We build drives for machine tools, conveyors and lifts, and we need a rotary shaft encoder that tells our controllers angle, speed and direction.
It must fit brackets, couplings and cables that are already in the field.

1. Quantity: 4,000 a year. Works cost: aim for 120 euros each.
2. Bracket: 8 mm thick, with a centring bore of 31.75 to 31.80 mm and four tapped M5 holes on a 52.4 mm square.
3. Coupling: bore 9.525 mm (3/8 inch). It needs 20 mm of full-diameter shaft in front of the bracket.
4. Shaft load: 140 N sideways, 5 mm from the shaft's end, together with 150 N along the shaft in either direction.
5. Life: bearings good for 500 million turns at those loads.
6. Speed: 6,000 rpm in both directions, without end stops.
7. Signals: two square waves of 360 cycles a turn, a quarter cycle apart within 25 electrical degrees, and one index pulse a turn. Each comes with its complement, at 5 V.
8. Supply: 24 V DC, at most 100 mA with the outputs unloaded.
9. Cable: our cables end in a ten-pole size 18 plug, insert 18-1, with a 1 1/8-18 UNEF coupling ring.
10. Room: 70 mm behind the mounting face, within a 75 mm square about the shaft. On one side only, the encoder may reach 75 mm from the shaft's axis, not counting the plug.
11. Mass: at most 450 g, as light brackets carry it on vibrating machines.
12. Surroundings: 0 to 60 °C, dusty (IP50), and close to motor brakes with strong stray magnetic fields.
13. Maker: an instrument works with a good assembly bench. Parts must go together without selecting or hand-fitting them, and tooling must pay for itself within two years.

## Design

**What the coupling does to the shaft**

The side load sits far out on the shaft and sets the size of the spindle. I design for 157 N sideways and 177 N axially, about a tenth or more above the brief. With bearings centred 21.5 mm apart and the load 27.3 mm ahead of the front one, the front bearing carries 157 × (27.3 + 21.5) / 21.5 = 356 N and the rear one 200 N.

A pull adds its 177 N to the front bearing, and I count 40 N of preload as well. The equivalent load is about 0.56 × 356 + 1.6 × 217 = 547 N. A 6000 bearing (10 × 26 × 8 mm, rated about 4.6 kN) then lasts (4,600 / 547)³ = about 600 million turns. The slim 10 × 19 × 5 mm size, rated about 1.7 kN, would stay well under 100 million.

**Reading 360 cycles beside a brake**

A magnetic scale would be robust against dust, but the brake's stray field rules it out. I read light instead. An infrared LED shines parallel to the shaft's axis through a fixed mask and a turning disc onto a photodiode array.

At 19 mm radius, 360 cycles give a pitch of 2π × 19 / 360 = 0.33 mm, with clear lines 0.17 mm wide. A film disc is cheaper, but it would overhang its seat by 9 mm and cannot be counted on to stay flat near the mask. Disc and mask are therefore chrome on 1 mm glass, bought, with the chrome sides facing.

The gap between them is 0.08 mm. At 0.5 mm, a beam spreading 5° would blur each edge by 0.044 mm, a quarter of a line. Four windows, each a quarter cycle after the last, give A, B and their inverses. Comparing A and B with their inverses cancels the ageing of the LED.

**Holding a gap of 0.08 mm without fitting parts**

If the disc's hub sat against a shoulder, the tolerances of the shaft, bearing, housing and mask seat would add up to more than the gap. Shims would need selecting, which the brief forbids. So the hub is a slip fit on the shaft, with 0.02 to 0.041 mm of play. A gauge holds it square, on a 0.08 mm foil laid on the mask, while retaining compound sets.

End play would also spoil the gap. Both bearings sit in one bore, with the shaft's 13 mm collar between them. A wave washer pushes the pair against a lip in the housing with 40 N while compound sets round the outer rings, which locks the preload in. A pull then bears on solid metal. A push goes through the bond of the rear ring, at 177 N / 600 mm² = 0.3 MPa where retaining compounds hold several, and could only move the disc away from the mask.

**Where the connector can go**

A rear connector is the simplest to wire. But its solder cups reach 12 mm behind its flange's rear face, and its barrel ends 22.2 mm in front of that face. Clear of the circuit board, which ends at 40.6 mm, it would reach 40.6 + 12 + 22.2 = 74.8 mm, over the 70 mm allowed. It goes on the side.

There its tail would run into the edge of the board if the flange sat directly on the cover. A spacer block holds the flange 14.3 mm off, so the cups end 2.3 mm outside the cover's flat pad. Only the wires pass through the window.

**Two castings and a few turned parts**

Milling the base from bar would turn about 210 cm³ of metal mostly into chips. At 4,000 a year and 120 euros, I die cast the base and cover and machine only seats, fits and holes. The two castings make up roughly 225 g. In zinc, at 2.4 times the density, they would add about 315 g and break the mass limit, so both are aluminium A380.

- **Base:** its die parts at the back of the flange. Pockets are cored between the bearing housing, the outer spigot and the posts. The bearing bore, seal seat, pilot and spigot are turned.
- **Cover:** its die needs one slide, for the pad and window. The wall is about 1.8 to 2.5 mm, and the flat pad on the round shell leaves at least 5 mm of thread depth at the connector screws.
- **Shaft:** stainless 303, turned, then ground on all seats by one profiled wheel. Reliefs at both collar faces give the wheel room.
- **Hub:** aluminium 6061, with bore and disc seat turned in one chucking so that they are square to each other.
- **Block:** sawn from 38.1 mm square bar, which needs no further die.
- **Gaskets:** two alike, cut by one steel-rule die from closed-cell foam.

**Keeping dust off the glass**

A greased lip seal runs on the shaft. The O-ring between spigot and cover is 1.5 mm thick in 1.2 mm of room, a squeeze of 20%. Foam gaskets close both faces of the block. Lands 1 mm high round its screw holes stop them at a third of squeeze and let flange, block and cover meet metal on metal.

**Circuit and bought parts**

A linear regulator would waste (24 − 5) / 24 = 79% of the supply as heat inside a closed housing, so a step-down regulator makes the 5 V. Comparators and line drivers follow it. These circuit parts are not drawn; before release they must be laid out on the board, and the 5 V signals and their complements proved. Bearings, seal, rings, screws, glass, LED, array, header and connector are bought.

**Order of assembly**

1. Press two dowels into the base and both bearings onto the shaft. Bond the spindle into the base, followed by wave washer, shim ring and circlip.
2. Press in the seal. Glue in the LED, then the mask, placed by a jig on the shaft and one dowel.
3. Set and bond the hub in its gauge. Centre the disc's track on the turning spindle and glue it.
4. Lower the board, with its array already soldered, onto the dowels. Screw it down and solder the LED's leads.
5. Fit the connector, block and gaskets to the cover. Add the O-ring, plug in the wires and close the cover with two screws. They sit opposite each other, so a key pin stops the cover from going on half a turn wrong.

**Check against the brief**

| Need | Verdict |
|---|---|
| 1. Cost | Not costed; castings, standard bearings and bar stock serve it. Quotes must be set against the 120 euros and the two-year payback before dies are ordered |
| 2. Bracket | Met: pilot 31.73 to 31.75 mm, 7.62 mm long; 5.6 mm holes on 52.37 mm |
| 3. Coupling | Met: shaft 9.511 to 9.52 mm, with 21.3 mm of full diameter in front of the bracket |
| 4. Loads | Shaft strength met: 157 × 27.3 / 98 = 44 MPa in bending; even tripled for the notch at the collar's relief, 132 MPa is below the roughly 240 MPa that 303 bears in fatigue. Signals under load to be tested |
| 5. Life | Met by calculation: about 600 million turns |
| 6. Speed | No stops; 36 kHz and 3 m/s at the seal at 6,000 rpm, to be tested |
| 7. Signals | 360 cycles and index; phase error estimated at 12 to 17°, to be tested |
| 8. Supply | Estimated 23 mA, to be tested |
| 9. Cable | Met: size 18 receptacle, ten-pin insert 18-1, 1 1/8-18 UNEF. The buyer has yet to confirm which pin carries which signal |
| 10. Room | Met: 63.5 mm behind the face, 67.3 mm square, 68.1 mm to the connector's end |
| 11. Mass | Not yet shown: estimated at 370 to 420 g of the 450 g allowed, circuit parts included; a complete sample must be weighed |
| 12. Surroundings | IP50, temperature, vibration and stray field to be tested |
| 13. Maker | No selected parts: met. Tooling payback not costed |

Two weak spots remain. With full load and every tolerance at its limit, I estimate a gap of 0.03 to 0.13 mm; the glass stays apart, but contrast falls at the wide end. The array is also located through a chain of mask, dowels and board, and at its worst place a little light from one window reaches the next cell. Both come from assembly without matched parts, and both stay open: a trial at these limits must keep the phase error within 25°, or the LED needs a narrower beam and the array smaller cells.

design.py (build123d, millimetres) builds the pieces and their assembly, and ends with product, the parts list, where each made piece names the folder of its shop programs. Its other words: bodies: what moves as one, the first standing still; joins: how the copies of a body hold; joints: a tree, each at 0 in the pose drawn; flexible: thin and springy; cables: drawn only; order: each copy with the way it comes from, and how far; show: about six seconds of the product at work; stands: false if it is held, hung or bolted down; mounted: what a wall, door or bench holds; yearly: how many are made in a year; spec: the ratings, loads, sizes and flows of such a product; turn: leaves its place by turning; tolerances: datums, sizes and fits that matter, by piece.

FILE: design.py
"""Size 25 incremental optical shaft encoder: square flange, 360 cycles a turn, 10-pin side connector."""

import math

from build123d import *


# Heights named _Z run rearward along the shaft from the mounting face; the connector points to -y.
UP = (Align.CENTER, Align.CENTER, Align.MIN)
DOWN = (Align.CENTER, Align.CENTER, Align.MAX)
STOCK = 0.4  # left on the castings where they are machined
EDGE = 0.4  # broken edges

# Screws: 4-40 UNC pan head
SCREW_D, SCREW_PITCH, TAP_DRILL, CLEAR_D = 2.845, 0.635, 2.25, 3.2
HEAD_D, HEAD_H = 5.3, 2
COVER_SCREW_L, CONNECTOR_SCREW_L, BOARD_SCREW_L = 28.6, 23.8, 7.9  # the connector screws end inside the cover's wall
TAP_DEPTH, DRILL_DEPTH, SINK_D = 8.5, 10.5, 3.8
WASHER_D, WASHER_BORE, WASHER_T = 6, 3, 1.6  # nylon, under the connector screws: 200 N a screw
COVER_WASHER_T = 1.5  # aluminium, under the cover screws: 400 N a screw

# Base: size 25 square flange mounting face
FLANGE, FLANGE_T, FLANGE_R, FLANGE_DRAFT = 67.3, 6.35, 5, 2
BOLT_PITCH, BOLT_D = 52.37, 5.6
PILOT_D, PILOT_L = 31.75, 7.62
SEAL_D, SEAL_T, SEAL_RECESS = 25.4, 3.2, 1
SEAL_Z = SEAL_RECESS - PILOT_L
SEAL_GRIP = 0.2  # interference of the seal's rubber skin in the pilot and of its lip on the shaft
SEAL_CASE_D = 24.4  # inside the skin
SEAL_LEAD_IN, SEAL_LEAD_ANGLE = 0.9, 20
SPIGOT_D, SPIGOT_Z, SPIGOT_WALL = 59.4, 15, 3  # carries the cover
ORING_D, ORING_CORD, ORING_Z = 57, 1.5, 10.5
ORING_GROOVE_D, ORING_GROOVE_W = 57.1, 2
TOWER_D, TOWER_Z, LIP_D = 31.5, 33.4, 22  # bearing housing
FLOOR_Z, RIB_T, POCKET_R, CAST_R = 3.5, 2.4, 1.6, 1
BOSS_DRAFT, POCKET_DRAFT = 1.5, 3
POST_D, POST_R, POST_ANGLES = 6, 24.8, (30, 150, 270)  # board screws
LUG_ANGLES = (0, 180)  # two more posts, for the cover screws
DOWEL_ANGLES, DOWEL_POST_Z = (240, 60), 38  # two posts that end short of the board; their dowels register it to the mask
DOWEL_D, DOWEL_L, DOWEL_IN = 2.5, 10, 7  # ISO 2338 m6
DOWEL_SEAT_D, DOWEL_SEAT_L, DOWEL_DRILL_L, DOWEL_SINK_D = 2.49, 7.5, 8.5, 3  # reamed after the tap drill, for a press fit
KEY_AT, KEY_D, KEY_L, KEY_OUT, KEY_HOLE = (17.5, -28), 2.5, 12, 2.8, 3.1  # ISO 8752 pin that keys the cover to the flange

# Spindle: two 6000 bearings face to face. The wave washer preloads them against the lip while retaining compound sets round both outer rings.
# A pull bears on the lip
BEARING_BORE, BEARING_D, BEARING_W, RACE_D = 10, 26, 8, 15.1
FRONT_BEARING_Z, REAR_BEARING_Z = -1.5, 20
BORE_D = BEARING_D + 0.02  # one bore for both, with room for the compound
WAVE_OD, WAVE_ID, WAVE_T, WAVE_H, WAVE_Z = 25.6, 21.4, 0.3, 1.4, REAR_BEARING_Z + BEARING_W  # pressed down from a free height of 3.2
SHIM_OD, SHIM_ID, SHIM_T, SHIM_Z = 25, 18, 1, WAVE_Z + WAVE_H  # DIN 988
BORE_RING_D, BORE_RING_T, RING_PLAY, BORE_RING_Z = 27.2, 1.2, 0.1, SHIM_Z + SHIM_T  # DIN 472 groove

# Shaft
SHAFT_D, SHAFT_L, TIP_CHAMFER = 9.52, 22.2, 0.5  # 3/8 inch coupling seat
TIP_Z = -PILOT_L - SHAFT_L
JOURNAL_D, JOURNAL_Z, JOURNAL_END = BEARING_BORE + 0.004, -2.5, 29  # k5 bearing seats
COLLAR_D, COLLAR_Z = 13, FRONT_BEARING_Z + BEARING_W
RELIEF, RELIEF_L, RELIEF_RAMP = 0.2, 1.2, 0.8  # for the grinding wheel, at both shoulders
STUB_D, END_Z = 7.98, 38  # slip fit for the hub, with room for retaining compound

# Optics: chrome on glass, the chrome of disc and mask face to face
LINES, GLASS_T = 360, 1
CHROME_T = 0.05  # the clear lines in the chrome are drawn engraved
TRACK, INDEX_TRACK = (17.9, 20.1), (16.9, 17.5)  # inner and outer radius
OUTER_ROW, INNER_ROW, WINDOW_SLOTS = (19.25, 20), (18, 18.75), 4
# Row, and place in lines, of the windows A, B, /A, /B: each a quarter of a line later, all equally far from the middle of the beam
WINDOWS = ((OUTER_ROW, -2.625), (OUTER_ROW, 2.625), (INNER_ROW, 2.875), (INNER_ROW, -2.875))
OPTIC_R, OPTIC_ANGLE, AIR_GAP = 19, 210, 0.08
MASK, MASK_SEAT_D, MASK_Z = 8, 12.7, TOWER_Z - STOCK
DISC_D, DISC_BORE, DISC_Z = 42, 15.2, MASK_Z + GLASS_T + AIR_GAP  # the bore has room to centre the track before bonding
LED_D, LED_Z, LED_SEAT_D, LED_BOSS_D = 5.4, MASK_Z - 6, 5.9, 8.5  # the seat takes any TO-46 flange
LEAD_D, LEAD_PITCH, LEAD_HOLE, LEAD_OUT = 0.45, 2.54, 0.8, 7
LED_SLOT_W, LED_SLOT_L, LED_SLOT_Z = 4.2, 5.2, 5.5  # cores the boss, and passes the leads and the TO-46 tab
DETECTOR_SIZE, DETECTOR_DROP = (7, 7.6, 2.5), 0.9  # it stands off the board on its leads, close behind the disc

# Hub
HUB_L, HUB_D, HUB_BORE, NOSE_L = 8.5, 15, 8, 3
SEAT_D, SEAT_T, GLUE_D, GLUE_T = 24, 1.5, 21, 0.1  # the disc lies dry on the rim of the seat, and is glued in the recess
SEAT_H = NOSE_L + SEAT_T

# Board
BOARD_D, BOARD_T, BOARD_Z, BOARD_NOTCH = 56, 1.6, 39, 7.5
BOARD_TOP = BOARD_Z + BOARD_T
DOWEL_HOLE, DOWEL_SLOT_L = 2.55, 3  # a hole for the dowel beside the optics, a slot for the far one
HEADER_AT, HEADER_SIZE, SOCKET_SIZE, PLUG_H = (0, 21.6), (14.5, 4.25, 4.05), (12.5, 2.6, 3.2), 7.3  # JST GH, 9 ways
WIRE_D, WIRE_PITCH = 1, 1.25
# By connector pin, in the order of the plug's ways: /A, A, /B, B, /Z, Z, common, supply, case
WIRES = {"H": "white", "A": "yellow", "I": "grey", "B": "blue", "J": "brown", "C": "orange", "F": "black", "D": "red", "G": "green"}
LOOP_R, LOOP_Z = 15, 55  # slack of the wires

# Cover
COVER_D, COVER_Z, COVER_DRAFT, COVER_R = 63.5, 62, 1, 1.2
COVER_L = COVER_Z - FLANGE_T
ROOM_D, ROOM_DRAFT, COVER_WALL = 59, 1.3, 2.5
MOUTH_D, MOUTH_L, LEAD_IN, LEAD_IN_ANGLE = 59.5, 9.5, 0.5, 30
NOTCH_W, NOTCH_DEPTH, NOTCH_DRAFT = 11, 3, 5
GUIDE_W, GUIDE_Z, GUIDE_DRAFT = 7.5, 42, 2  # bosses that lead the screws to their posts
PAD_W, PAD_Y = 42.4, 31.5
WINDOW_D, WINDOW_DRAFT = 22, 5
LABEL_T, LABEL_R = 0.1, 3
RATING_LABEL, WIRING_LABEL = (34.8, 19, 141), (7.6, 24, 110)  # front edge, width, angle of wrap

# Connector: MS3102 box-mount receptacle, shell 18, on a block
CONNECTOR_Z, BLOCK, BLOCK_T = 44.45, 38.1, 12.3
BLOCK_BORE = 26.5
LAND_D, LAND_H = 4.8, 1  # round each screw hole, on both faces: the screws clamp metal on metal
SHELL_OUT = BLOCK_T + 2 * LAND_H
GASKET, GASKET_T, GASKET_HOLE = 36, 1.5, LAND_D + 0.2  # closed-cell neoprene, squeezed to the height of the lands
SHELL, SHELL_T, SHELL_R, SHELL_PITCH = 34.9, 3.2, 3, 26.97
THREAD_D, THREAD_PITCH, BARREL_D, BARREL_L = 28.575, 25.4 / 18, 26.8, 19.05  # 1 1/8-18 UNEF
INSERT_D, INSERT_TOP, TAIL_D, TAIL_L, CUP_L, KEY_W = 23.5, 5, 25.4, 8, 4, 1.6
PINS = {"A": (2.7, 6.3), "B": (6, 2.1), "C": (6, -2.1), "D": (2.7, -6.3), "E": (-2.7, -6.3),
        "F": (-6, -2.1), "G": (-6, 2.1), "H": (-2.7, 6.3), "I": (0, 2.1), "J": (0, -2.1)}


def slope(degrees):
    return math.tan(math.radians(degrees))


def around(radius, angles, z=0):
    return [Rot(0, 0, angle) * Pos(radius, 0, z) for angle in angles]


def square(pitch):
    return GridLocations(pitch, pitch, 2, 2)


OPTIC = Rot(0, 0, OPTIC_ANGLE) * Pos(OPTIC_R, 0)
DETECTOR_LEADS = GridLocations(2 * LEAD_PITCH, LEAD_PITCH, 2, 3).locations
LED_LEADS = around(LEAD_PITCH / 2, (45, 225))  # the tab points to +x
LED_PADS = [Pos(LEAD_OUT, lead.position.Y) for lead in LED_LEADS]
PAD = Plane.XZ.offset(PAD_Y).location


def turned(*outline):
    """A body of revolution about z from (radius, z) corners."""
    with BuildPart(mode=Mode.PRIVATE) as body:
        with BuildSketch(Plane.XZ):
            Polygon(*outline, align=None)
        revolve(axis=Axis.Z)
    return body.part


def ring(outside, inside, length):
    return turned((inside / 2, 0), (outside / 2, 0), (outside / 2, length), (inside / 2, length))


def base_casting():
    """The base as it leaves the die, which parts at the back of the flange."""
    pilot, spigot, bore, lip, seal = PILOT_D / 2 + STOCK, SPIGOT_D / 2 + STOCK, BEARING_D / 2 - 0.2, LIP_D / 2 - STOCK, SEAL_D / 2 - STOCK
    front, seal_floor, bore_floor, draft = -PILOT_L - STOCK, SEAL_Z + SEAL_T - STOCK, FRONT_BEARING_Z + STOCK, slope(BOSS_DRAFT)
    bosses = [(place, POST_D, BOARD_Z + STOCK) for place in around(POST_R, POST_ANGLES + LUG_ANGLES)]
    bosses += [(place, POST_D, DOWEL_POST_Z) for place in around(POST_R, DOWEL_ANGLES)]
    bosses += [(Pos(), TOWER_D, TOWER_Z), (OPTIC, LED_BOSS_D, TOWER_Z)]
    with BuildPart() as casting:
        with BuildSketch(Plane.XY.offset(FLANGE_T)):
            RectangleRounded(FLANGE, FLANGE, FLANGE_R)
        extrude(amount=-FLANGE_T - STOCK, taper=FLANGE_DRAFT)
        add(turned((0, front), (pilot, front), (pilot + PILOT_L * draft, -STOCK), (0, -STOCK)))
        add(turned((0, FLANGE_T), (spigot + (SPIGOT_Z - FLANGE_T) * draft, FLANGE_T), (spigot, SPIGOT_Z), (0, SPIGOT_Z)))
        for z in (-STOCK, FLANGE_T):  # roots of pilot and spigot
            fillet(casting.edges().filter_by_position(Axis.Z, z - 0.01, z + 0.01).sort_by(SortBy.LENGTH)[-1], 0.6)
        for place, d, top in bosses:
            with Locations(place * Pos(0, 0, SPIGOT_Z)):
                Cone(d / 2 + (top - SPIGOT_Z) * draft, d / 2, top - SPIGOT_Z, align=UP)
        # Three cored pockets leave the spigot's wall and a rib to each post
        with BuildSketch(Plane.XY.offset(SPIGOT_Z)) as pockets:
            Circle(SPIGOT_D / 2 - SPIGOT_WALL)
            for place, d, top in bosses:
                with Locations(place):
                    Circle(d / 2 + (top - SPIGOT_Z) * draft + 0.2, mode=Mode.SUBTRACT)
            with Locations(*around(POST_R / 2, POST_ANGLES)):
                Rectangle(POST_R, RIB_T, mode=Mode.SUBTRACT)
            fillet(pockets.vertices(), POCKET_R)
        extrude(amount=FLOOR_Z - SPIGOT_Z, taper=POCKET_DRAFT, mode=Mode.SUBTRACT)
        fillet(casting.edges().filter_by_position(Axis.Z, FLOOR_Z - 0.01, FLOOR_Z + 0.01), POCKET_R / 2)
        with BuildSketch(OPTIC * Pos(LED_SLOT_L / 2, 0, TOWER_Z)):
            SlotCenterToCenter(LED_SLOT_L, LED_SLOT_W)
        extrude(amount=LED_SLOT_Z - TOWER_Z, taper=BOSS_DRAFT, mode=Mode.SUBTRACT)
        with Locations((*KEY_AT, FLANGE_T)):
            Cone(KEY_HOLE / 2, KEY_HOLE / 2 + 0.25, KEY_OUT + 0.4, align=DOWN, mode=Mode.SUBTRACT)
        with BuildSketch(Plane.XZ) as core:
            Polygon((0, front), (seal, front), (seal - 0.3, seal_floor), (lip - 0.2, seal_floor), (lip, bore_floor),
                    (bore - TOWER_Z * draft, bore_floor), (bore, TOWER_Z), (0, TOWER_Z), align=None)
            fillet(core.vertices().filter_by(lambda v: v.X > lip + 1 and front < v.Y < TOWER_Z), 0.6)
        revolve(axis=Axis.Z, mode=Mode.SUBTRACT)
    return casting.part


def tapped_hole():
    """A blind, countersunk 4-40 hole from z = 0 downward."""
    return turned((0, 0), (SINK_D / 2, 0), (SCREW_D / 2, (SCREW_D - SINK_D) / 2), (SCREW_D / 2, -TAP_DEPTH), (TAP_DRILL / 2, -TAP_DEPTH),
                  (TAP_DRILL / 2, -DRILL_DEPTH), (0, -DRILL_DEPTH - TAP_DRILL / 2 * slope(31)))


def dowel_hole():
    """A blind, countersunk and reamed hole from z = 0 downward."""
    sink, seat, drill = DOWEL_SINK_D / 2, DOWEL_SEAT_D / 2, TAP_DRILL / 2
    return turned((0, 0), (sink, 0), (seat, seat - sink), (seat, -DOWEL_SEAT_L), (drill, -DOWEL_SEAT_L), (drill, -DOWEL_DRILL_L),
                  (0, -DOWEL_DRILL_L - drill * slope(31)))


def make_base():
    pilot, spigot, bore, seal, front = PILOT_D / 2, SPIGOT_D / 2, BORE_D / 2, SEAL_D / 2, -PILOT_L
    with BuildPart() as base:
        add(base_casting())
        # Mounting face and pilot
        add(turned((0, front - 1), (FLANGE, front - 1), (FLANGE, 0), (pilot, 0), (pilot, front + 0.2), (pilot - 0.2, front), (0, front)), mode=Mode.SUBTRACT)
        chamfer(base.faces().filter_by(Plane.XY).filter_by(lambda f: abs(f.center().Z) < 0.01)[0].outer_wire().edges(), EDGE)
        # Seal seat, lip and bearing bore with its circlip groove
        add(turned((0, front), (seal + SEAL_LEAD_IN * slope(SEAL_LEAD_ANGLE), front), (seal, front + SEAL_LEAD_IN), (seal, SEAL_Z + SEAL_T),
                   (LIP_D / 2, SEAL_Z + SEAL_T), (LIP_D / 2, FRONT_BEARING_Z), (bore, FRONT_BEARING_Z), (bore, TOWER_Z - EDGE), (bore + EDGE, TOWER_Z),
                   (0, TOWER_Z)), mode=Mode.SUBTRACT)
        with Locations((0, 0, BORE_RING_Z - RING_PLAY)):
            Cylinder(BORE_RING_D / 2, BORE_RING_T + RING_PLAY, align=UP, mode=Mode.SUBTRACT)
        # Spigot with its lead-in and O-ring groove
        add(turned((spigot, FLANGE_T), (spigot + 2, FLANGE_T), (spigot + 2, SPIGOT_Z), (spigot - EDGE, SPIGOT_Z), (spigot, SPIGOT_Z - 1)), mode=Mode.SUBTRACT)
        with Locations((0, 0, ORING_Z - ORING_GROOVE_W / 2)):
            add(ring(COVER_D, ORING_GROOVE_D, ORING_GROOVE_W), mode=Mode.SUBTRACT)
        with square(BOLT_PITCH):
            Cylinder(BOLT_D / 2, FLANGE_T, align=UP, mode=Mode.SUBTRACT)
            Cone(BOLT_D / 2 + 0.2, BOLT_D / 2, 0.2, align=UP, mode=Mode.SUBTRACT)
        with Locations((0, 0, BOARD_Z)):
            Cylinder(FLANGE, STOCK, align=UP, mode=Mode.SUBTRACT)
        with Locations(*around(POST_R, POST_ANGLES + LUG_ANGLES, BOARD_Z)):
            add(tapped_hole(), mode=Mode.SUBTRACT)
        with Locations(*around(POST_R, DOWEL_ANGLES, DOWEL_POST_Z)):
            add(dowel_hole(), mode=Mode.SUBTRACT)
        # Seats for the mask and, under it, the LED
        with Locations(OPTIC * Pos(0, 0, MASK_Z)):
            Cylinder(MASK_SEAT_D / 2, STOCK, align=UP, mode=Mode.SUBTRACT)
        with Locations(OPTIC * Pos(0, 0, LED_Z)):
            Cylinder(LED_SEAT_D / 2, TOWER_Z - LED_Z, align=UP, mode=Mode.SUBTRACT)
    return base.part


def cover_radius(z):
    return COVER_D / 2 - (z - FLANGE_T) * slope(COVER_DRAFT)


def notches(z, width):
    """The recesses for the screw heads, open to the rim and to the rear, with their floors at z."""
    with BuildPart(mode=Mode.PRIVATE) as recesses:
        with BuildSketch(Plane.XY.offset(COVER_Z)):
            with Locations(*around(POST_R + NOTCH_W / 2, LUG_ANGLES)):
                SlotCenterToCenter(NOTCH_W, width)
        extrude(amount=z - COVER_Z, taper=NOTCH_DRAFT)
    return recesses.part


def cover_room():
    """The inside of the cover, which follows the notches at an even wall, with the cored guides for the screws."""
    mouth, ceiling = FLANGE_T - STOCK, COVER_Z - COVER_WALL
    bore = ceiling - NOTCH_DEPTH - GUIDE_Z
    with BuildPart(mode=Mode.PRIVATE) as room:
        add(turned((0, mouth), (ROOM_D / 2, mouth), (ROOM_D / 2 - (ceiling - mouth) * slope(ROOM_DRAFT), ceiling), (0, ceiling)))
        add(notches(ceiling - NOTCH_DEPTH, NOTCH_W + 2 * COVER_WALL), mode=Mode.SUBTRACT)
        with BuildSketch(Plane.XY.offset(GUIDE_Z)):
            with Locations(*around(POST_R + NOTCH_W / 2, LUG_ANGLES)):
                SlotCenterToCenter(NOTCH_W, GUIDE_W)
        extrude(amount=ceiling - GUIDE_Z, taper=-GUIDE_DRAFT, mode=Mode.SUBTRACT)
        fillet(room.edges().filter_by_position(Axis.Z, GUIDE_Z - 0.1, COVER_Z), CAST_R)
        with Locations(*around(POST_R, LUG_ANGLES, GUIDE_Z)):
            Cone(CLEAR_D / 2 + bore * slope(GUIDE_DRAFT), CLEAR_D / 2, bore, align=UP)
    return room.part


def cover_casting():
    """The cover as it leaves the die; a slide forms the pad and its window."""
    mouth, seat = FLANGE_T - STOCK, COVER_Z - NOTCH_DEPTH
    pad_rear = PAD_W / 2 - COVER_L * slope(COVER_DRAFT)
    with BuildPart() as casting:
        add(turned((0, mouth), (cover_radius(mouth), mouth), (cover_radius(COVER_Z), COVER_Z), (0, COVER_Z)))
        with BuildSketch(Plane.XZ):
            Polygon((-PAD_W / 2, mouth), (PAD_W / 2, mouth), (pad_rear, COVER_Z), (-pad_rear, COVER_Z), align=None)
        extrude(amount=PAD_Y + STOCK)
        add(notches(seat, NOTCH_W), mode=Mode.SUBTRACT)
        pad_edges = casting.edges().filter_by(lambda edge: edge.bounding_box().size.Z > COVER_L and edge.center().Y < -PAD_Y / 2)
        fillet(pad_edges + casting.edges().filter_by_position(Axis.Z, seat - 0.1, COVER_Z + 0.1), COVER_R)
        add(cover_room(), mode=Mode.SUBTRACT)
        with Locations(*around(POST_R, LUG_ANGLES, COVER_Z)):
            Cylinder(CLEAR_D / 2, 3 * NOTCH_DEPTH, align=DOWN, mode=Mode.SUBTRACT)
        with BuildSketch(PAD * Pos(0, CONNECTOR_Z, STOCK)):
            Circle(WINDOW_D / 2)
        extrude(amount=-DRILL_DEPTH, taper=WINDOW_DRAFT, mode=Mode.SUBTRACT)
    return casting.part


def make_cover():
    mouth = MOUTH_D / 2
    with BuildPart() as cover:
        add(cover_casting())
        split(bisect_by=Plane.XY.offset(FLANGE_T))
        split(bisect_by=Plane.XZ.offset(PAD_Y), keep=Keep.BOTTOM)
        with Locations((0, 0, FLANGE_T)):  # bore for the spigot, with a lead-in for the O-ring
            add(turned((0, 0), (mouth + LEAD_IN, 0), (mouth, LEAD_IN / slope(LEAD_IN_ANGLE)), (mouth, MOUTH_L), (0, MOUTH_L)), mode=Mode.SUBTRACT)
        with Locations((*KEY_AT, FLANGE_T)):
            add(turned((0, 0), (KEY_D / 2, 0), (KEY_D / 2, KEY_L - KEY_OUT), (0, KEY_L - KEY_OUT + KEY_D / 2 * slope(31))), mode=Mode.SUBTRACT)
        with BuildSketch(PAD * Pos(0, CONNECTOR_Z)):
            with square(SHELL_PITCH):
                Circle(SCREW_D / 2)
        extrude(amount=-DRILL_DEPTH, mode=Mode.SUBTRACT)
    return cover.part


def make_shaft():
    nose, journal, collar, stub = SHAFT_D / 2, JOURNAL_D / 2, COLLAR_D / 2, STUB_D / 2
    with BuildPart() as shaft:
        add(turned((0, TIP_Z), (nose - TIP_CHAMFER, TIP_Z), (nose, TIP_Z + TIP_CHAMFER), (nose, JOURNAL_Z - 0.5), (journal, JOURNAL_Z),
                   (journal, COLLAR_Z), (collar, COLLAR_Z), (collar, REAR_BEARING_Z), (journal, REAR_BEARING_Z), (journal, JOURNAL_END - EDGE),
                   (journal - EDGE, JOURNAL_END), (stub, JOURNAL_END), (stub, END_Z - 1), (stub - slope(15), END_Z), (0, END_Z)))
        for z, way in ((COLLAR_Z, -1), (REAR_BEARING_Z, 1)):
            add(turned((journal, z), (journal - RELIEF, z), (journal - RELIEF, z + way * RELIEF_L), (journal, z + way * (RELIEF_L + RELIEF_RAMP))), mode=Mode.SUBTRACT)
    return shaft.part


def make_hub():
    bore, boss, rim = HUB_BORE / 2, HUB_D / 2, SEAT_D / 2
    with BuildPart() as hub:
        add(turned((bore + EDGE, 0), (boss - EDGE, 0), (boss, EDGE), (boss, NOSE_L), (rim, NOSE_L), (rim, SEAT_H), (boss, SEAT_H),
                   (boss, HUB_L - EDGE), (boss - EDGE, HUB_L), (bore, HUB_L), (bore, EDGE)))
        add(turned((boss, SEAT_H), (boss, SEAT_H - GLUE_T), (GLUE_D / 2, SEAT_H)), mode=Mode.SUBTRACT)
    return hub.part


def board_outline():
    with BuildSketch(mode=Mode.PRIVATE) as outline:
        Circle(BOARD_D / 2)
        with Locations(*around(POST_R + BOARD_NOTCH / 2, LUG_ANGLES)):
            SlotCenterToCenter(BOARD_NOTCH, BOARD_NOTCH, mode=Mode.SUBTRACT)
    return outline.sketch

def make_board():
    near, far = around(POST_R, DOWEL_ANGLES)
    holes = {CLEAR_D: around(POST_R, POST_ANGLES), DOWEL_HOLE: [near], LEAD_HOLE: [OPTIC * lead for lead in DETECTOR_LEADS + LED_PADS]}
    with BuildPart() as board:
        with BuildSketch():
            add(board_outline())
            for d, places in holes.items():
                with Locations(*places):
                    Circle(d / 2, mode=Mode.SUBTRACT)
            with Locations(far):
                SlotOverall(DOWEL_SLOT_L, DOWEL_HOLE, mode=Mode.SUBTRACT)
        extrude(amount=BOARD_T)
    return board.part


def make_block():
    with BuildPart() as block:
        with BuildSketch(Plane.XY.offset(LAND_H)):
            Rectangle(BLOCK, BLOCK)
            Circle(BLOCK_BORE / 2, mode=Mode.SUBTRACT)
        extrude(amount=BLOCK_T)
        with square(SHELL_PITCH):
            Cylinder(LAND_D / 2, SHELL_OUT, align=UP)
            Cylinder(CLEAR_D / 2, SHELL_OUT, align=UP, mode=Mode.SUBTRACT)
    return block.part


def make_gasket():
    with BuildPart() as gasket:
        with BuildSketch():
            Rectangle(GASKET, GASKET)
            Circle(BLOCK_BORE / 2, mode=Mode.SUBTRACT)
            with square(SHELL_PITCH):
                Circle(GASKET_HOLE / 2, mode=Mode.SUBTRACT)
        extrude(amount=GASKET_T)
    return gasket.part


# Bought parts


def slots(track, lines):
    """The clear lines in the chrome: radial, half a line wide, at angles counted in lines."""
    (inner, outer), half = track, slope(360 / LINES / 4)
    with BuildPart(mode=Mode.PRIVATE) as slot:
        with BuildSketch():
            Polygon((inner, -inner * half), (outer, -outer * half), (outer, outer * half), (inner, inner * half), align=None)
        extrude(amount=CHROME_T)
    return [Rot(0, 0, line * 360 / LINES) * slot.solid() for line in lines]


def make_disc():
    lines = slots(TRACK, range(LINES)) + slots(INDEX_TRACK, [0])
    with BuildPart() as disc:
        add(ring(DISC_D, DISC_BORE, GLASS_T))
        add(lines, clean=False, mode=Mode.SUBTRACT)
    return disc.part


def make_mask():
    lines = slots(INDEX_TRACK, [0])
    for row, middle in WINDOWS:
        lines += slots(row, [middle + i - (WINDOW_SLOTS - 1) / 2 for i in range(WINDOW_SLOTS)])
    with BuildPart() as mask:
        Box(MASK, MASK, GLASS_T, align=UP)
        with Locations((-OPTIC_R, 0, GLASS_T - CHROME_T)):
            add(lines, mode=Mode.SUBTRACT)
    return mask.part


def make_connector_shell():
    start, end, crest, barrel = SHELL_T + 2, SHELL_T + BARREL_L, THREAD_D / 2, BARREL_D / 2
    root, p = barrel + 0.05, THREAD_PITCH
    with BuildPart(mode=Mode.PRIVATE) as groove:
        with BuildLine() as turn:
            Helix(p, p, crest)
        with BuildSketch(Plane.XZ):
            Polygon((root, -p / 16), (crest + 0.05, -0.46 * p), (crest + 0.05, 0.46 * p), (root, p / 16), align=None)
        sweep(path=turn.line, is_frenet=True)
    with BuildPart() as shell:
        add(turned((0, 0), (barrel, 0), (barrel, start), (crest, start + 1), (crest, end - 2.2), (barrel, end - 1.2), (barrel, end), (0, end)))
        for i in range(-1, 12):
            add(Pos(0, 0, start + i * p) * groove.part, mode=Mode.SUBTRACT)
        with BuildSketch():
            RectangleRounded(SHELL, SHELL, SHELL_R)
            with square(SHELL_PITCH):
                Circle(CLEAR_D / 2, mode=Mode.SUBTRACT)
        extrude(amount=SHELL_T)
        Cylinder(TAIL_D / 2, TAIL_L, align=DOWN)
        Cylinder(INSERT_D / 2, 2 * end, mode=Mode.SUBTRACT)
        with Locations((0, INSERT_D / 2, 0)):  # key for the plug and the insert
            Box(KEY_W, 2, end - 1, align=UP)
        Cylinder(INSERT_D / 2 + 0.5, 2, align=DOWN, mode=Mode.SUBTRACT)
    return shell.part


def make_connector_insert():
    with BuildPart() as insert:
        with BuildSketch(Plane.XY.offset(-TAIL_L)):
            Circle(INSERT_D / 2)
        extrude(amount=TAIL_L + INSERT_TOP)
        Cylinder(INSERT_D / 2 + 0.5, 2, align=DOWN)  # collar that the shell retains
        with Locations((0, INSERT_D / 2, 0)):
            Box(KEY_W, 2, INSERT_TOP, align=UP, mode=Mode.SUBTRACT)
        with Locations(*PINS.values()):
            add(make_connector_pin(), mode=Mode.SUBTRACT)
    return insert.part


def make_connector_pin():
    """Size 16, with a retaining collar and a solder cup."""
    cup, tip = -TAIL_L - CUP_L, INSERT_TOP + 9
    return turned((0, cup), (1.2, cup), (1.2, -2), (1.6, -2), (1.6, 0), (0.8, 0), (0.8, tip), (0.3, tip + 0.7), (0, tip + 0.7))


def make_screw(length):
    with BuildPart() as screw:
        Cylinder(HEAD_D / 2, HEAD_H, align=UP)
        fillet(screw.edges().sort_by(Axis.Z)[-1], 1.2)
        Cylinder(SCREW_D / 2, length, align=DOWN)
        chamfer(screw.edges().sort_by(Axis.Z)[0], 0.3)
        for angle in (0, 90):  # cross recess
            with BuildSketch(Plane.XZ.rotated((0, 0, angle))):
                Polygon((-1.45, HEAD_H), (-0.4, 0.3), (0.4, 0.3), (1.45, HEAD_H), align=None)
            extrude(amount=0.3, both=True, mode=Mode.SUBTRACT)
    return screw.part


def make_key_pin():
    with BuildPart() as pin:
        Cylinder(KEY_D / 2, KEY_L, align=UP)
        chamfer(pin.edges().filter_by(GeomType.CIRCLE), 0.25)
        Cylinder(KEY_D / 2 - 0.5, KEY_L, align=UP, mode=Mode.SUBTRACT)
        Box(KEY_D, 0.3, KEY_L, align=(Align.MIN, Align.CENTER, Align.MIN), mode=Mode.SUBTRACT)
    return pin.part


def make_dowel():
    with BuildPart() as dowel:
        Cylinder(DOWEL_D / 2, DOWEL_L, align=UP)
        chamfer(dowel.edges().filter_by(GeomType.CIRCLE), 0.25)
    return dowel.part


def make_seal_case():
    case = SEAL_CASE_D / 2
    return turned((7, 0), (case - 0.4, 0), (case, 0.4), (case, 2.8), (case - 0.6, 2.8), (case - 0.6, 0.7), (7, 0.7))


def make_seal_lip():
    """The rubber, which runs on from the lip round the outside of the case."""
    lip, case, skin = (SHAFT_D - SEAL_GRIP) / 2, SEAL_CASE_D / 2, (SEAL_D + SEAL_GRIP) / 2
    return turned((6.4, 0.3), (7, 0.3), (7, 0.7), (case - 0.6, 0.7), (case - 0.6, 2.8), (case, 2.8), (case, 0.4), (skin, 0.4), (skin, SEAL_T - 0.5), (skin - 0.3, SEAL_T),
                  (case - 1, SEAL_T), (case - 1, 1.4), (6.6, 1.4), (5.4, 2.8), (lip, 2.4), (lip, 2.1))


def make_bore_circlip():
    r, lug, gap = BORE_RING_D / 2, 4.7, 5.3
    with BuildPart() as clip:
        with BuildSketch():
            Circle(r)
            with Locations((0, -0.56)):
                Circle(r - 2.24, mode=Mode.SUBTRACT)
            with Locations((0, -r)):
                Rectangle(gap + 8, 2 * lug + 1)
            Circle(r, mode=Mode.INTERSECT)
            Rectangle(gap, 2 * r, align=(Align.CENTER, Align.MAX), mode=Mode.SUBTRACT)
            with Locations((-4.6, -10.2), (4.6, -10.2)):
                Circle(1, mode=Mode.SUBTRACT)
        extrude(amount=BORE_RING_T)
    return clip.part


def make_wave_washer():
    wave, turns = (WAVE_H - WAVE_T) / 2, [math.radians(a) for a in range(0, 360, 10)]
    rims = [Edge.make_spline([(d / 2 * math.cos(a), d / 2 * math.sin(a), wave + wave * math.cos(3 * a)) for a in turns], periodic=True) for d in (WAVE_ID, WAVE_OD)]
    with BuildPart() as washer:
        extrude(Face.make_surface_from_curves(*rims), amount=WAVE_T, dir=(0, 0, 1))
    return washer.part


def make_inner_ring():
    with BuildPart() as inner:
        add(ring(RACE_D, BEARING_BORE, BEARING_W))
        chamfer(inner.edges().filter_by(GeomType.CIRCLE).sort_by(SortBy.RADIUS)[:2], 0.3)
    return inner.part


def make_outer_ring():
    # Balls, cage and shields are one solid with the ring
    with BuildPart() as outer:
        add(ring(BEARING_D, RACE_D + 0.1, BEARING_W))
        chamfer(outer.edges().filter_by(GeomType.CIRCLE).sort_by(SortBy.RADIUS)[-2:], 0.3)
        with Locations((0, 0, 0), (0, 0, BEARING_W)):  # the shields lie below the faces
            Cylinder(LIP_D / 2, 0.6, mode=Mode.SUBTRACT)
    return outer.part


def make_led():
    with BuildPart() as led:
        add(turned((0, 0), (LED_D / 2, 0), (LED_D / 2, 0.5), (2.35, 0.5), (2.35, 4.2), (0, 4.2)))
        with Locations((0, 0, 2.8)):  # collimating lens
            Sphere(2.7, arc_size1=31, align=None)
        Box(3.5, 1, 0.3, align=(Align.MIN, Align.CENTER, Align.MIN))  # tab
        for lead, pad in zip(LED_LEADS, LED_PADS):  # leads, formed out through the slot and up to the board
            low, high = Vector(0, 0, -1), Vector(0, 0, BOARD_TOP + 1 - LED_Z)
            with BuildLine():
                FilletPolyline(lead.position, lead.position + low, pad.position + low, pad.position + high, radius=0.6)
            with BuildSketch(lead):
                Circle(LEAD_D / 2)
            sweep()
    return led.part


def make_detector():
    with BuildPart() as detector:
        Box(*DETECTOR_SIZE, align=DOWN)
        with Locations(*DETECTOR_LEADS):
            Cylinder(LEAD_D / 2, DETECTOR_DROP + BOARD_T + 1, align=UP)
    return detector.part


def make_header():
    _, wide, high = HEADER_SIZE
    with BuildPart() as header:
        Box(*HEADER_SIZE, align=UP)
        with Locations((0, 0, high)):
            Box(*SOCKET_SIZE, align=DOWN, mode=Mode.SUBTRACT)
        with BuildSketch(Plane.YZ):  # catch
            Polygon((wide / 2, high), (wide / 2, high - 1), (wide / 2 + 0.5, high - 1), align=None)
        extrude(amount=2, both=True)
    return header.part


def make_plug():
    (long, _, _), (_, wide, high) = SOCKET_SIZE, HEADER_SIZE
    with BuildPart() as plug:
        with Locations((0, 0, high)):
            Box(*SOCKET_SIZE, align=DOWN)
            Box(long, wide, PLUG_H - high, align=UP)
        with BuildSketch(Plane.YZ * Pos(wide / 2, high - 1)):  # latch
            top = PLUG_H - high + 1
            Polygon((0, top), (0, top - 0.6), (0.6, top - 0.6), (0.6, 0), (0.15, 0), (0.6, -0.9), (1, -0.9), (1, top), align=None)
        extrude(amount=2, both=True)
    return plug.part


def make_label(z, width, wrap):
    """Left blank, and centred opposite the connector."""
    front, rear = cover_radius(FLANGE_T), cover_radius(COVER_Z)
    with BuildPart() as label:
        with BuildSketch(Plane.XZ.rotated((0, 0, 90 - wrap / 2))):
            with Locations((cover_radius(z), z + width / 2)):
                Rectangle(2, width)
        revolve(axis=Axis.Z, revolution_arc=wrap)
        fillet(label.edges().sort_by(SortBy.LENGTH)[:4], LABEL_R)
        add(turned((front, FLANGE_T), (front + LABEL_T, FLANGE_T), (rear + LABEL_T, COVER_Z), (rear, COVER_Z)), mode=Mode.INTERSECT)
    return label.part


POSE = Pos(0, 0, FLANGE / 2) * Rot(0, -90, 0)
SQUEEZE = (GASKET_T - LAND_H) / 2  # gaskets, O-ring and seal are drawn unsqueezed, sunk into their faces


def at(z, place=Pos()):
    return POSE * place * Pos(0, 0, z)


def on_pad(out, place=Pos()):
    return POSE * PAD * Pos(0, CONNECTOR_Z, out) * place


def wire(way, pin):
    """From a solder cup through the window and round the cover to the plug: enough slack to plug in with the cover off."""
    (u, v), back, along = PINS[pin], Rot(180, 0, 0), Rot(-90, 0, 0)
    contact = Pos(HEADER_AT) * Pos((way - (len(WIRES) - 1) / 2) * WIRE_PITCH, 0)
    places = [on_pad(SHELL_OUT - TAIL_L - CUP_L, Pos(u, v) * back), on_pad(-5, Pos(u, 4 + v / 3) * back),
              *[POSE * place * along for place in around(LOOP_R + u / 2, (0, 90, 180), LOOP_Z + v / 3)],
              at(BOARD_TOP + PLUG_H + 3, contact * Pos(0, -HEADER_AT[1])) * along, at(BOARD_TOP + PLUG_H, contact) * back]
    return {"d": WIRE_D, "finish": f"{WIRES[pin]} plastic", "through": [["housing", place.position, place.z_axis.direction] for place in places]}


if __name__ == "__main__":
    inner_ring, outer_ring, gasket, pin = make_inner_ring(), make_outer_ring(), make_gasket(), make_connector_pin()
    cover_screw, connector_screw, board_screw = make_screw(COVER_SCREW_L), make_screw(CONNECTOR_SCREW_L), make_screw(BOARD_SCREW_L)
    washer, cover_washer = (ring(WASHER_D, WASHER_BORE, thickness) for thickness in (WASHER_T, COVER_WASHER_T))
    assembly = Compound(children=[
        at(0) * make_base(),  # Base-1
        at(0) * make_cover(),  # Cover-1
        at(FLANGE_T - KEY_OUT, Pos(KEY_AT)) * make_key_pin(),  # Key pin-1
        *[at(DOWEL_POST_Z - DOWEL_IN, post) * make_dowel() for post in around(POST_R, DOWEL_ANGLES)],  # Board dowel
        at(0) * make_shaft(),  # Shaft-1
        *[at(z) * inner_ring for z in (FRONT_BEARING_Z, REAR_BEARING_Z)],  # Bearing inner ring
        *[at(z) * outer_ring for z in (FRONT_BEARING_Z, REAR_BEARING_Z)],  # Bearing outer ring
        at(WAVE_Z) * make_wave_washer(),  # Wave washer-1
        at(SHIM_Z) * ring(SHIM_OD, SHIM_ID, SHIM_T),  # Shim ring-1
        at(BORE_RING_Z) * make_bore_circlip(),  # Bore circlip-1
        at(SEAL_Z) * make_seal_case(),  # Shaft seal case-1
        at(SEAL_Z) * make_seal_lip(),  # Shaft seal lip-1
        at(DISC_Z - SEAT_H) * make_hub(),  # Hub-1
        at(DISC_Z) * make_disc(),  # Code disc-1
        at(LED_Z, OPTIC) * make_led(),  # Infrared LED-1
        at(MASK_Z, OPTIC) * make_mask(),  # Mask-1
        at(BOARD_Z - DETECTOR_DROP, OPTIC) * make_detector(),
        at(BOARD_Z) * make_board(),  # Circuit board-1
        at(BOARD_TOP, Pos(HEADER_AT)) * make_header(),  # Board header-1
        at(BOARD_TOP, Pos(HEADER_AT)) * make_plug(),  # Wire plug-1
        *[at(BOARD_TOP, post) * board_screw for post in around(POST_R, POST_ANGLES)],  # Board screw
        at(ORING_Z) * Torus((ORING_D + ORING_CORD) / 2, ORING_CORD / 2),  # O-ring-1
        *[at(COVER_Z - NOTCH_DEPTH + COVER_WASHER_T, lug) * cover_screw for lug in around(POST_R, LUG_ANGLES)],  # Cover screw
        on_pad(0) * make_block(),  # Spacer block-1
        *[on_pad(out - SQUEEZE) * gasket for out in (0, LAND_H + BLOCK_T)],  # Connector gasket
        on_pad(SHELL_OUT) * make_connector_shell(),  # Connector shell-1
        on_pad(SHELL_OUT) * make_connector_insert(),  # Connector insert-1
        *[on_pad(SHELL_OUT, Pos(spot)) * pin for spot in PINS.values()],  # Connector pin
        *[on_pad(SHELL_OUT + SHELL_T, hole) * washer for hole in square(SHELL_PITCH)],  # Sealing washer
        *[at(COVER_Z - NOTCH_DEPTH, lug) * cover_washer for lug in around(POST_R, LUG_ANGLES)],  # Cover washer
        *[on_pad(SHELL_OUT + SHELL_T + WASHER_T, hole) * connector_screw for hole in square(SHELL_PITCH)],  # Connector screw
        at(0) * make_label(*RATING_LABEL),  # Rating label-1
        at(0) * make_label(*WIRING_LABEL),  # Wiring label-1
    ])


def copies(name, count):
    return [f"{name}-{i + 1}" for i in range(count)]


def screw(name, length):
    return {"bought": name, "material": "steel", "finish": "zinc steel",
            "threads": [{"male": True, "d": SCREW_D, "pitch": SCREW_PITCH, "from": [0, 0, 0], "to": [0, 0, -length]}]}


FRONT, REAR, SIDE, BELOW = [1, 0, 0], [-1, 0, 0], [0, -1, 0], [0, 0, -1]
CONNECTOR = "box-mount connector MS3102E18-1P, 10 pins"
SEAL = "low-friction shaft seal 3/8 x 1 x 1/8 inch, steel case covered in NBR, greased"
BEARING = "BEARING 6000 ZZ C3"
SHAFT_GROUP = ["Shaft-1", *copies("Bearing inner ring", 2), "Hub-1", "Code disc-1"]

product = {
    "name": "Rotary shaft encoder, size 25, square flange",
    "yearly": 4000,
    "pieces": {
        "Base": {"folder": "base", "material": "aluminium A380", "finish": "aluminium"},
        "Cover": {"folder": "cover", "material": "aluminium A380", "finish": "cast aluminium"},
        "Shaft": {"folder": "shaft", "material": "stainless steel 303", "finish": "stainless steel"},
        "Hub": {"folder": "hub", "material": "aluminium 6061-T6", "finish": "aluminium"},
        "Circuit board": {"folder": "board", "material": "FR4", "finish": "green plastic"},
        "Spacer block": {"folder": "block", "material": "aluminium 6061-T6", "finish": "aluminium"},
        "Connector gasket": {"folder": "connector_gasket", "material": "foam", "finish": "black rubber"},
        "Code disc": {"bought": "chrome-on-glass code disc 42 x 15.2 x 1, 360 lines and index, lines within 0.002, flat within 0.005", "material": "glass", "finish": "clear"},
        "Mask": {"bought": "chrome-on-glass reticle 8 x 8 x 1 for the code disc, lines within 0.002", "material": "glass", "finish": "clear"},
        "Bearing inner ring": {"bought": BEARING},
        "Bearing outer ring": {"bought": BEARING},
        "Shim ring": {"bought": "shim ring 18 x 25 x 1, steel, DIN 988", "material": "steel", "finish": "steel"},
        "Key pin": {"bought": "slotted spring pin ISO 8752 2.5 x 12, heavy duty, 4.38 kN", "material": "spring steel", "finish": "oiled spring steel", "flexible": True},
        "Board dowel": {"bought": f"ISO2338 {DOWEL_D}x{DOWEL_L}"},
        "Bore circlip": {"bought": "bore circlip DIN 472 26 x 1.2, groove 27.2 x 1.3", "material": "spring steel", "finish": "blackened spring steel", "flexible": True},
        "Wave washer": {"bought": "wave spring washer for bearing 6000, 25.6 x 21.4 x 0.3, 40 N", "material": "spring steel", "finish": "bright steel", "flexible": True},
        "Shaft seal case": {"bought": SEAL, "material": "steel", "finish": "steel"},
        "Shaft seal lip": {"bought": SEAL, "material": "rubber NBR", "finish": "black rubber"},
        "O-ring": {"bought": "ORING 57x1.5", "material": "rubber NBR"},
        "Infrared LED": {"bought": "infrared LED 880 nm 20 mA, TO-46 with collimating lens, isolated case and 25 mm leads", "material": "steel", "finish": "nickel", "grams": 0.3},
        # The array is ordered with a cell behind each window of the mask
        "Photodiode array": {"bought": "photodiode array, 5 cells, common cathode", "material": "epoxy", "finish": "black plastic", "grams": 0.4},
        "Board header": {"bought": "JST GH header BM09B-GHS-TBT, 9 ways", "material": "PA6-GF30", "finish": "white plastic"},
        "Wire plug": {"bought": "JST GH plug GHR-09V-S with crimp contacts, 9 ways", "material": "PBT", "finish": "white plastic"},
        "Connector shell": {"bought": CONNECTOR, "material": "aluminium", "finish": "#45412f paint"},
        "Connector insert": {"bought": CONNECTOR, "material": "bakelite", "finish": "black plastic"},
        "Connector pin": {"bought": CONNECTOR, "material": "brass", "finish": "gold"},
        "Sealing washer": {"bought": "nylon washer 3 x 6 x 1.6", "material": "PA6", "finish": "#b9b7a5 plastic"},
        "Cover washer": {"bought": "soft aluminium sealing washer 3 x 6 x 1.5", "material": "aluminium", "finish": "aluminium"},
        "Connector screw": screw("pan head screw 4-40 x 15/16, cross recess, thread lock", CONNECTOR_SCREW_L),
        "Cover screw": screw("pan head screw 4-40 x 1 1/8, cross recess, thread lock", COVER_SCREW_L),
        "Board screw": screw("pan head screw 4-40 x 5/16, cross recess, thread lock", BOARD_SCREW_L),
        "Rating label": {"bought": "self-adhesive polyester label 76 x 19", "material": "PET", "finish": "white plastic", "flexible": True},
        "Wiring label": {"bought": "self-adhesive polyester label 60 x 24", "material": "PET", "finish": "light grey plastic", "flexible": True},
    },
    "bodies": {"housing": ["Base-1"], "spindle": SHAFT_GROUP},
    "joins": [
        *[[inner, "Shaft-1", "press"] for inner in copies("Bearing inner ring", 2)],
        *[[outer, "Base-1", "glue"] for outer in copies("Bearing outer ring", 2)],
        *[[dowel, "Base-1", "press"] for dowel in copies("Board dowel", 2)],
        ["Shaft seal lip-1", "Base-1", "press"], ["Hub-1", "Shaft-1", "glue"], ["Key pin-1", "Cover-1", "press"],
        ["Code disc-1", "Hub-1", "glue"], ["Infrared LED-1", "Base-1", "glue"], ["Mask-1", "Base-1", "glue"],
        *[[part, "Circuit board-1", "solder"] for part in ("Photodiode array-1", "Infrared LED-1", "Board header-1")],
        ["Wire plug-1", "Board header-1", "snap"],
        ["Rating label-1", "Cover-1", "glue"], ["Wiring label-1", "Cover-1", "glue"],
    ],
    "joints": [{"name": "turn", "type": "hinge", "on": "housing", "moves": "spindle", "at": POSE.position, "axis": REAR}],
    "cables": [wire(way, pin) for way, pin in enumerate(WIRES)],
    "order": [
        {"put": ["Base-1"]},
        {"put": copies("Board dowel", 2), "from": REAR, "travel": 10},
        {"group": "spindle", "steps": [
            {"put": ["Shaft-1"]},
            {"put": ["Bearing inner ring-1", "Bearing outer ring-1"], "from": FRONT, "travel": 45},
            {"put": ["Bearing inner ring-2", "Bearing outer ring-2"], "from": REAR, "travel": 25}]},
        {"put": ["@spindle"], "from": REAR, "travel": 75},
        {"put": ["Wave washer-1"], "from": REAR, "travel": 20},
        {"put": ["Shim ring-1"], "from": REAR, "travel": 20},
        {"put": ["Bore circlip-1"], "from": REAR, "travel": 20},
        {"put": ["Shaft seal case-1", "Shaft seal lip-1"], "from": FRONT, "travel": 35},
        {"put": ["Infrared LED-1"], "from": REAR, "travel": 25},
        {"put": ["Mask-1"], "from": REAR, "travel": 15},  # placed within 0.05 by a jig on the shaft, with a fork on the near dowel
        # A gauge that grips the shaft's nose holds the hub by its seat, square within 0.01, and stops on a foil of AIR_GAP on the mask.
        # The hub slides both ways by hand: it is tried dry, then bonded, and stays in the gauge until the compound has set
        {"put": ["Hub-1"], "from": REAR, "travel": 20},

        {"put": ["Code disc-1"], "from": REAR, "travel": 20},  # its track is centred on the turning spindle before the glue sets
        {"group": "board", "steps": [
            {"put": ["Circuit board-1"]},
            {"put": ["Board header-1"], "from": REAR, "travel": 10},
            # Soldered in a jig that takes the board on two like dowels, sets DETECTOR_DROP, and centres the cells under a microscope within 0.03
            {"put": ["Photodiode array-1"], "from": FRONT, "travel": 10}]},
        {"put": ["@board"], "from": REAR, "travel": 20},  # onto the dowels and over the LED's leads, which are then soldered from the rear
        {"put": copies("Board screw", 3), "from": REAR, "travel": 15},
        {"put": ["O-ring-1"], "from": REAR, "travel": 40},
        {"put": ["Wire plug-1"], "from": REAR, "travel": 10},  # it hangs by its wires from the connector in the cover
        {"group": "cover", "steps": [
            {"put": ["Cover-1"]},
            {"put": ["Key pin-1"], "from": FRONT, "travel": 15},
            {"put": ["Connector gasket-1"], "from": SIDE, "travel": 15},
            {"put": ["Spacer block-1"], "from": SIDE, "travel": 20},
            {"put": ["Connector gasket-2"], "from": SIDE, "travel": 15},
            {"put": ["Connector shell-1", "Connector insert-1", *copies("Connector pin", len(PINS))], "from": SIDE, "travel": 25},
            {"put": copies("Sealing washer", 4), "from": SIDE, "travel": 25},
            {"put": copies("Connector screw", 4), "from": SIDE, "travel": 45}]},
        {"put": ["@cover"], "from": REAR, "travel": 45},
        {"put": copies("Cover washer", 2), "from": REAR, "travel": 10},
        {"put": copies("Cover screw", 2), "from": REAR, "travel": 35},
        {"put": ["Rating label-1", "Wiring label-1"], "from": [0, 1, 0], "travel": 30},
    ],
    "show": [{"move": {"turn": 720}, "seconds": 4, "steady": True}, {"move": {"turn": 360}, "seconds": 2, "steady": True}],
    "stands": False,
    "mounted": ["Base-1"],
    "tolerances": {
        "Base": {"general": "ISO 2768-mK", "datums": [[PILOT_D, 0, 0], [PILOT_D / 2, 0, -PILOT_L / 2]], "features": [
            {"at": [PILOT_D / 2, 0, -PILOT_L / 2], "size": [-0.02, 0]},
            {"at": [BORE_D / 2, 0, COLLAR_Z], "size": "H6", "position": 0.04, "ra": 0.8},
            {"at": [SEAL_D / 2, 0, SEAL_Z + SEAL_T / 2], "size": "H8", "position": 0.05},
            {"at": [SPIGOT_D / 2, 0, ORING_Z + ORING_GROOVE_W], "size": "h8"},
            {"at": [ORING_GROOVE_D / 2, 0, ORING_Z], "size": "h9", "ra": 1.6},
            {"at": [(LIP_D + BORE_D) / 4, 0, FRONT_BEARING_Z], "place": 0.05},
            {"at": [(BORE_RING_D + BORE_D) / 4, 0, BORE_RING_Z + BORE_RING_T], "place": 0.05},
            *[{"at": post.position, "size": "H7", "position": 0.05} for post in around(POST_R, DOWEL_ANGLES, DOWEL_POST_Z - DOWEL_IN / 2)],
            {"at": (OPTIC * Pos(0, (LED_SEAT_D + LED_BOSS_D) / 4, MASK_Z)).position, "place": 0.05}]},
        "Cover": {"general": "ISO 2768-mK", "datums": [[0, (MOUTH_D + COVER_D) / 4, FLANGE_T], [MOUTH_D / 2, 0, ORING_Z]], "features": [
            {"at": [MOUTH_D / 2, 0, ORING_Z], "size": "H8", "ra": 1.6}]},
        "Shaft": {"general": "ISO 2768-fH", "features": [
            {"at": [SHAFT_D / 2, 0, TIP_Z / 2], "size": "h6", "ra": 0.4},
            *[{"at": [JOURNAL_D / 2, 0, z + BEARING_W / 2], "size": "js5", "position": 0.008} for z in (FRONT_BEARING_Z, REAR_BEARING_Z)],
            {"at": [STUB_D / 2, 0, DISC_Z], "size": "h5", "position": 0.008}]},
        # Bore and seat are cut in one chucking, square within 0.005
        "Hub": {"general": "ISO 2768-fH", "datums": [[(GLUE_D + SEAT_D) / 4, 0, SEAT_H], [HUB_BORE / 2, 0, SEAT_H]], "features": [
            {"at": [HUB_BORE / 2, 0, SEAT_H], "size": "H7"}]},
    },
    # The supply may be 4.75 to 24 V; the watts are its limit of 100 mA at 24 V
    "spec": {
        "size": [93.3, 101.7, FLANGE], "grams": 370, "volts": 24, "watts": 2.4, "ip": 50, "rpm": 8000, "celsius": [0, 70],
        "mates": [["Base-1", f"holes {BOLT_PITCH}"]],
        "loads": [{"on": "Shaft-1", "newtons": 157, "way": BELOW, "at": at(TIP_Z + 5).position},
                  *[{"on": "Shaft-1", "newtons": 177, "way": way, "at": at(TIP_Z).position} for way in (FRONT, REAR)]],
    },
}
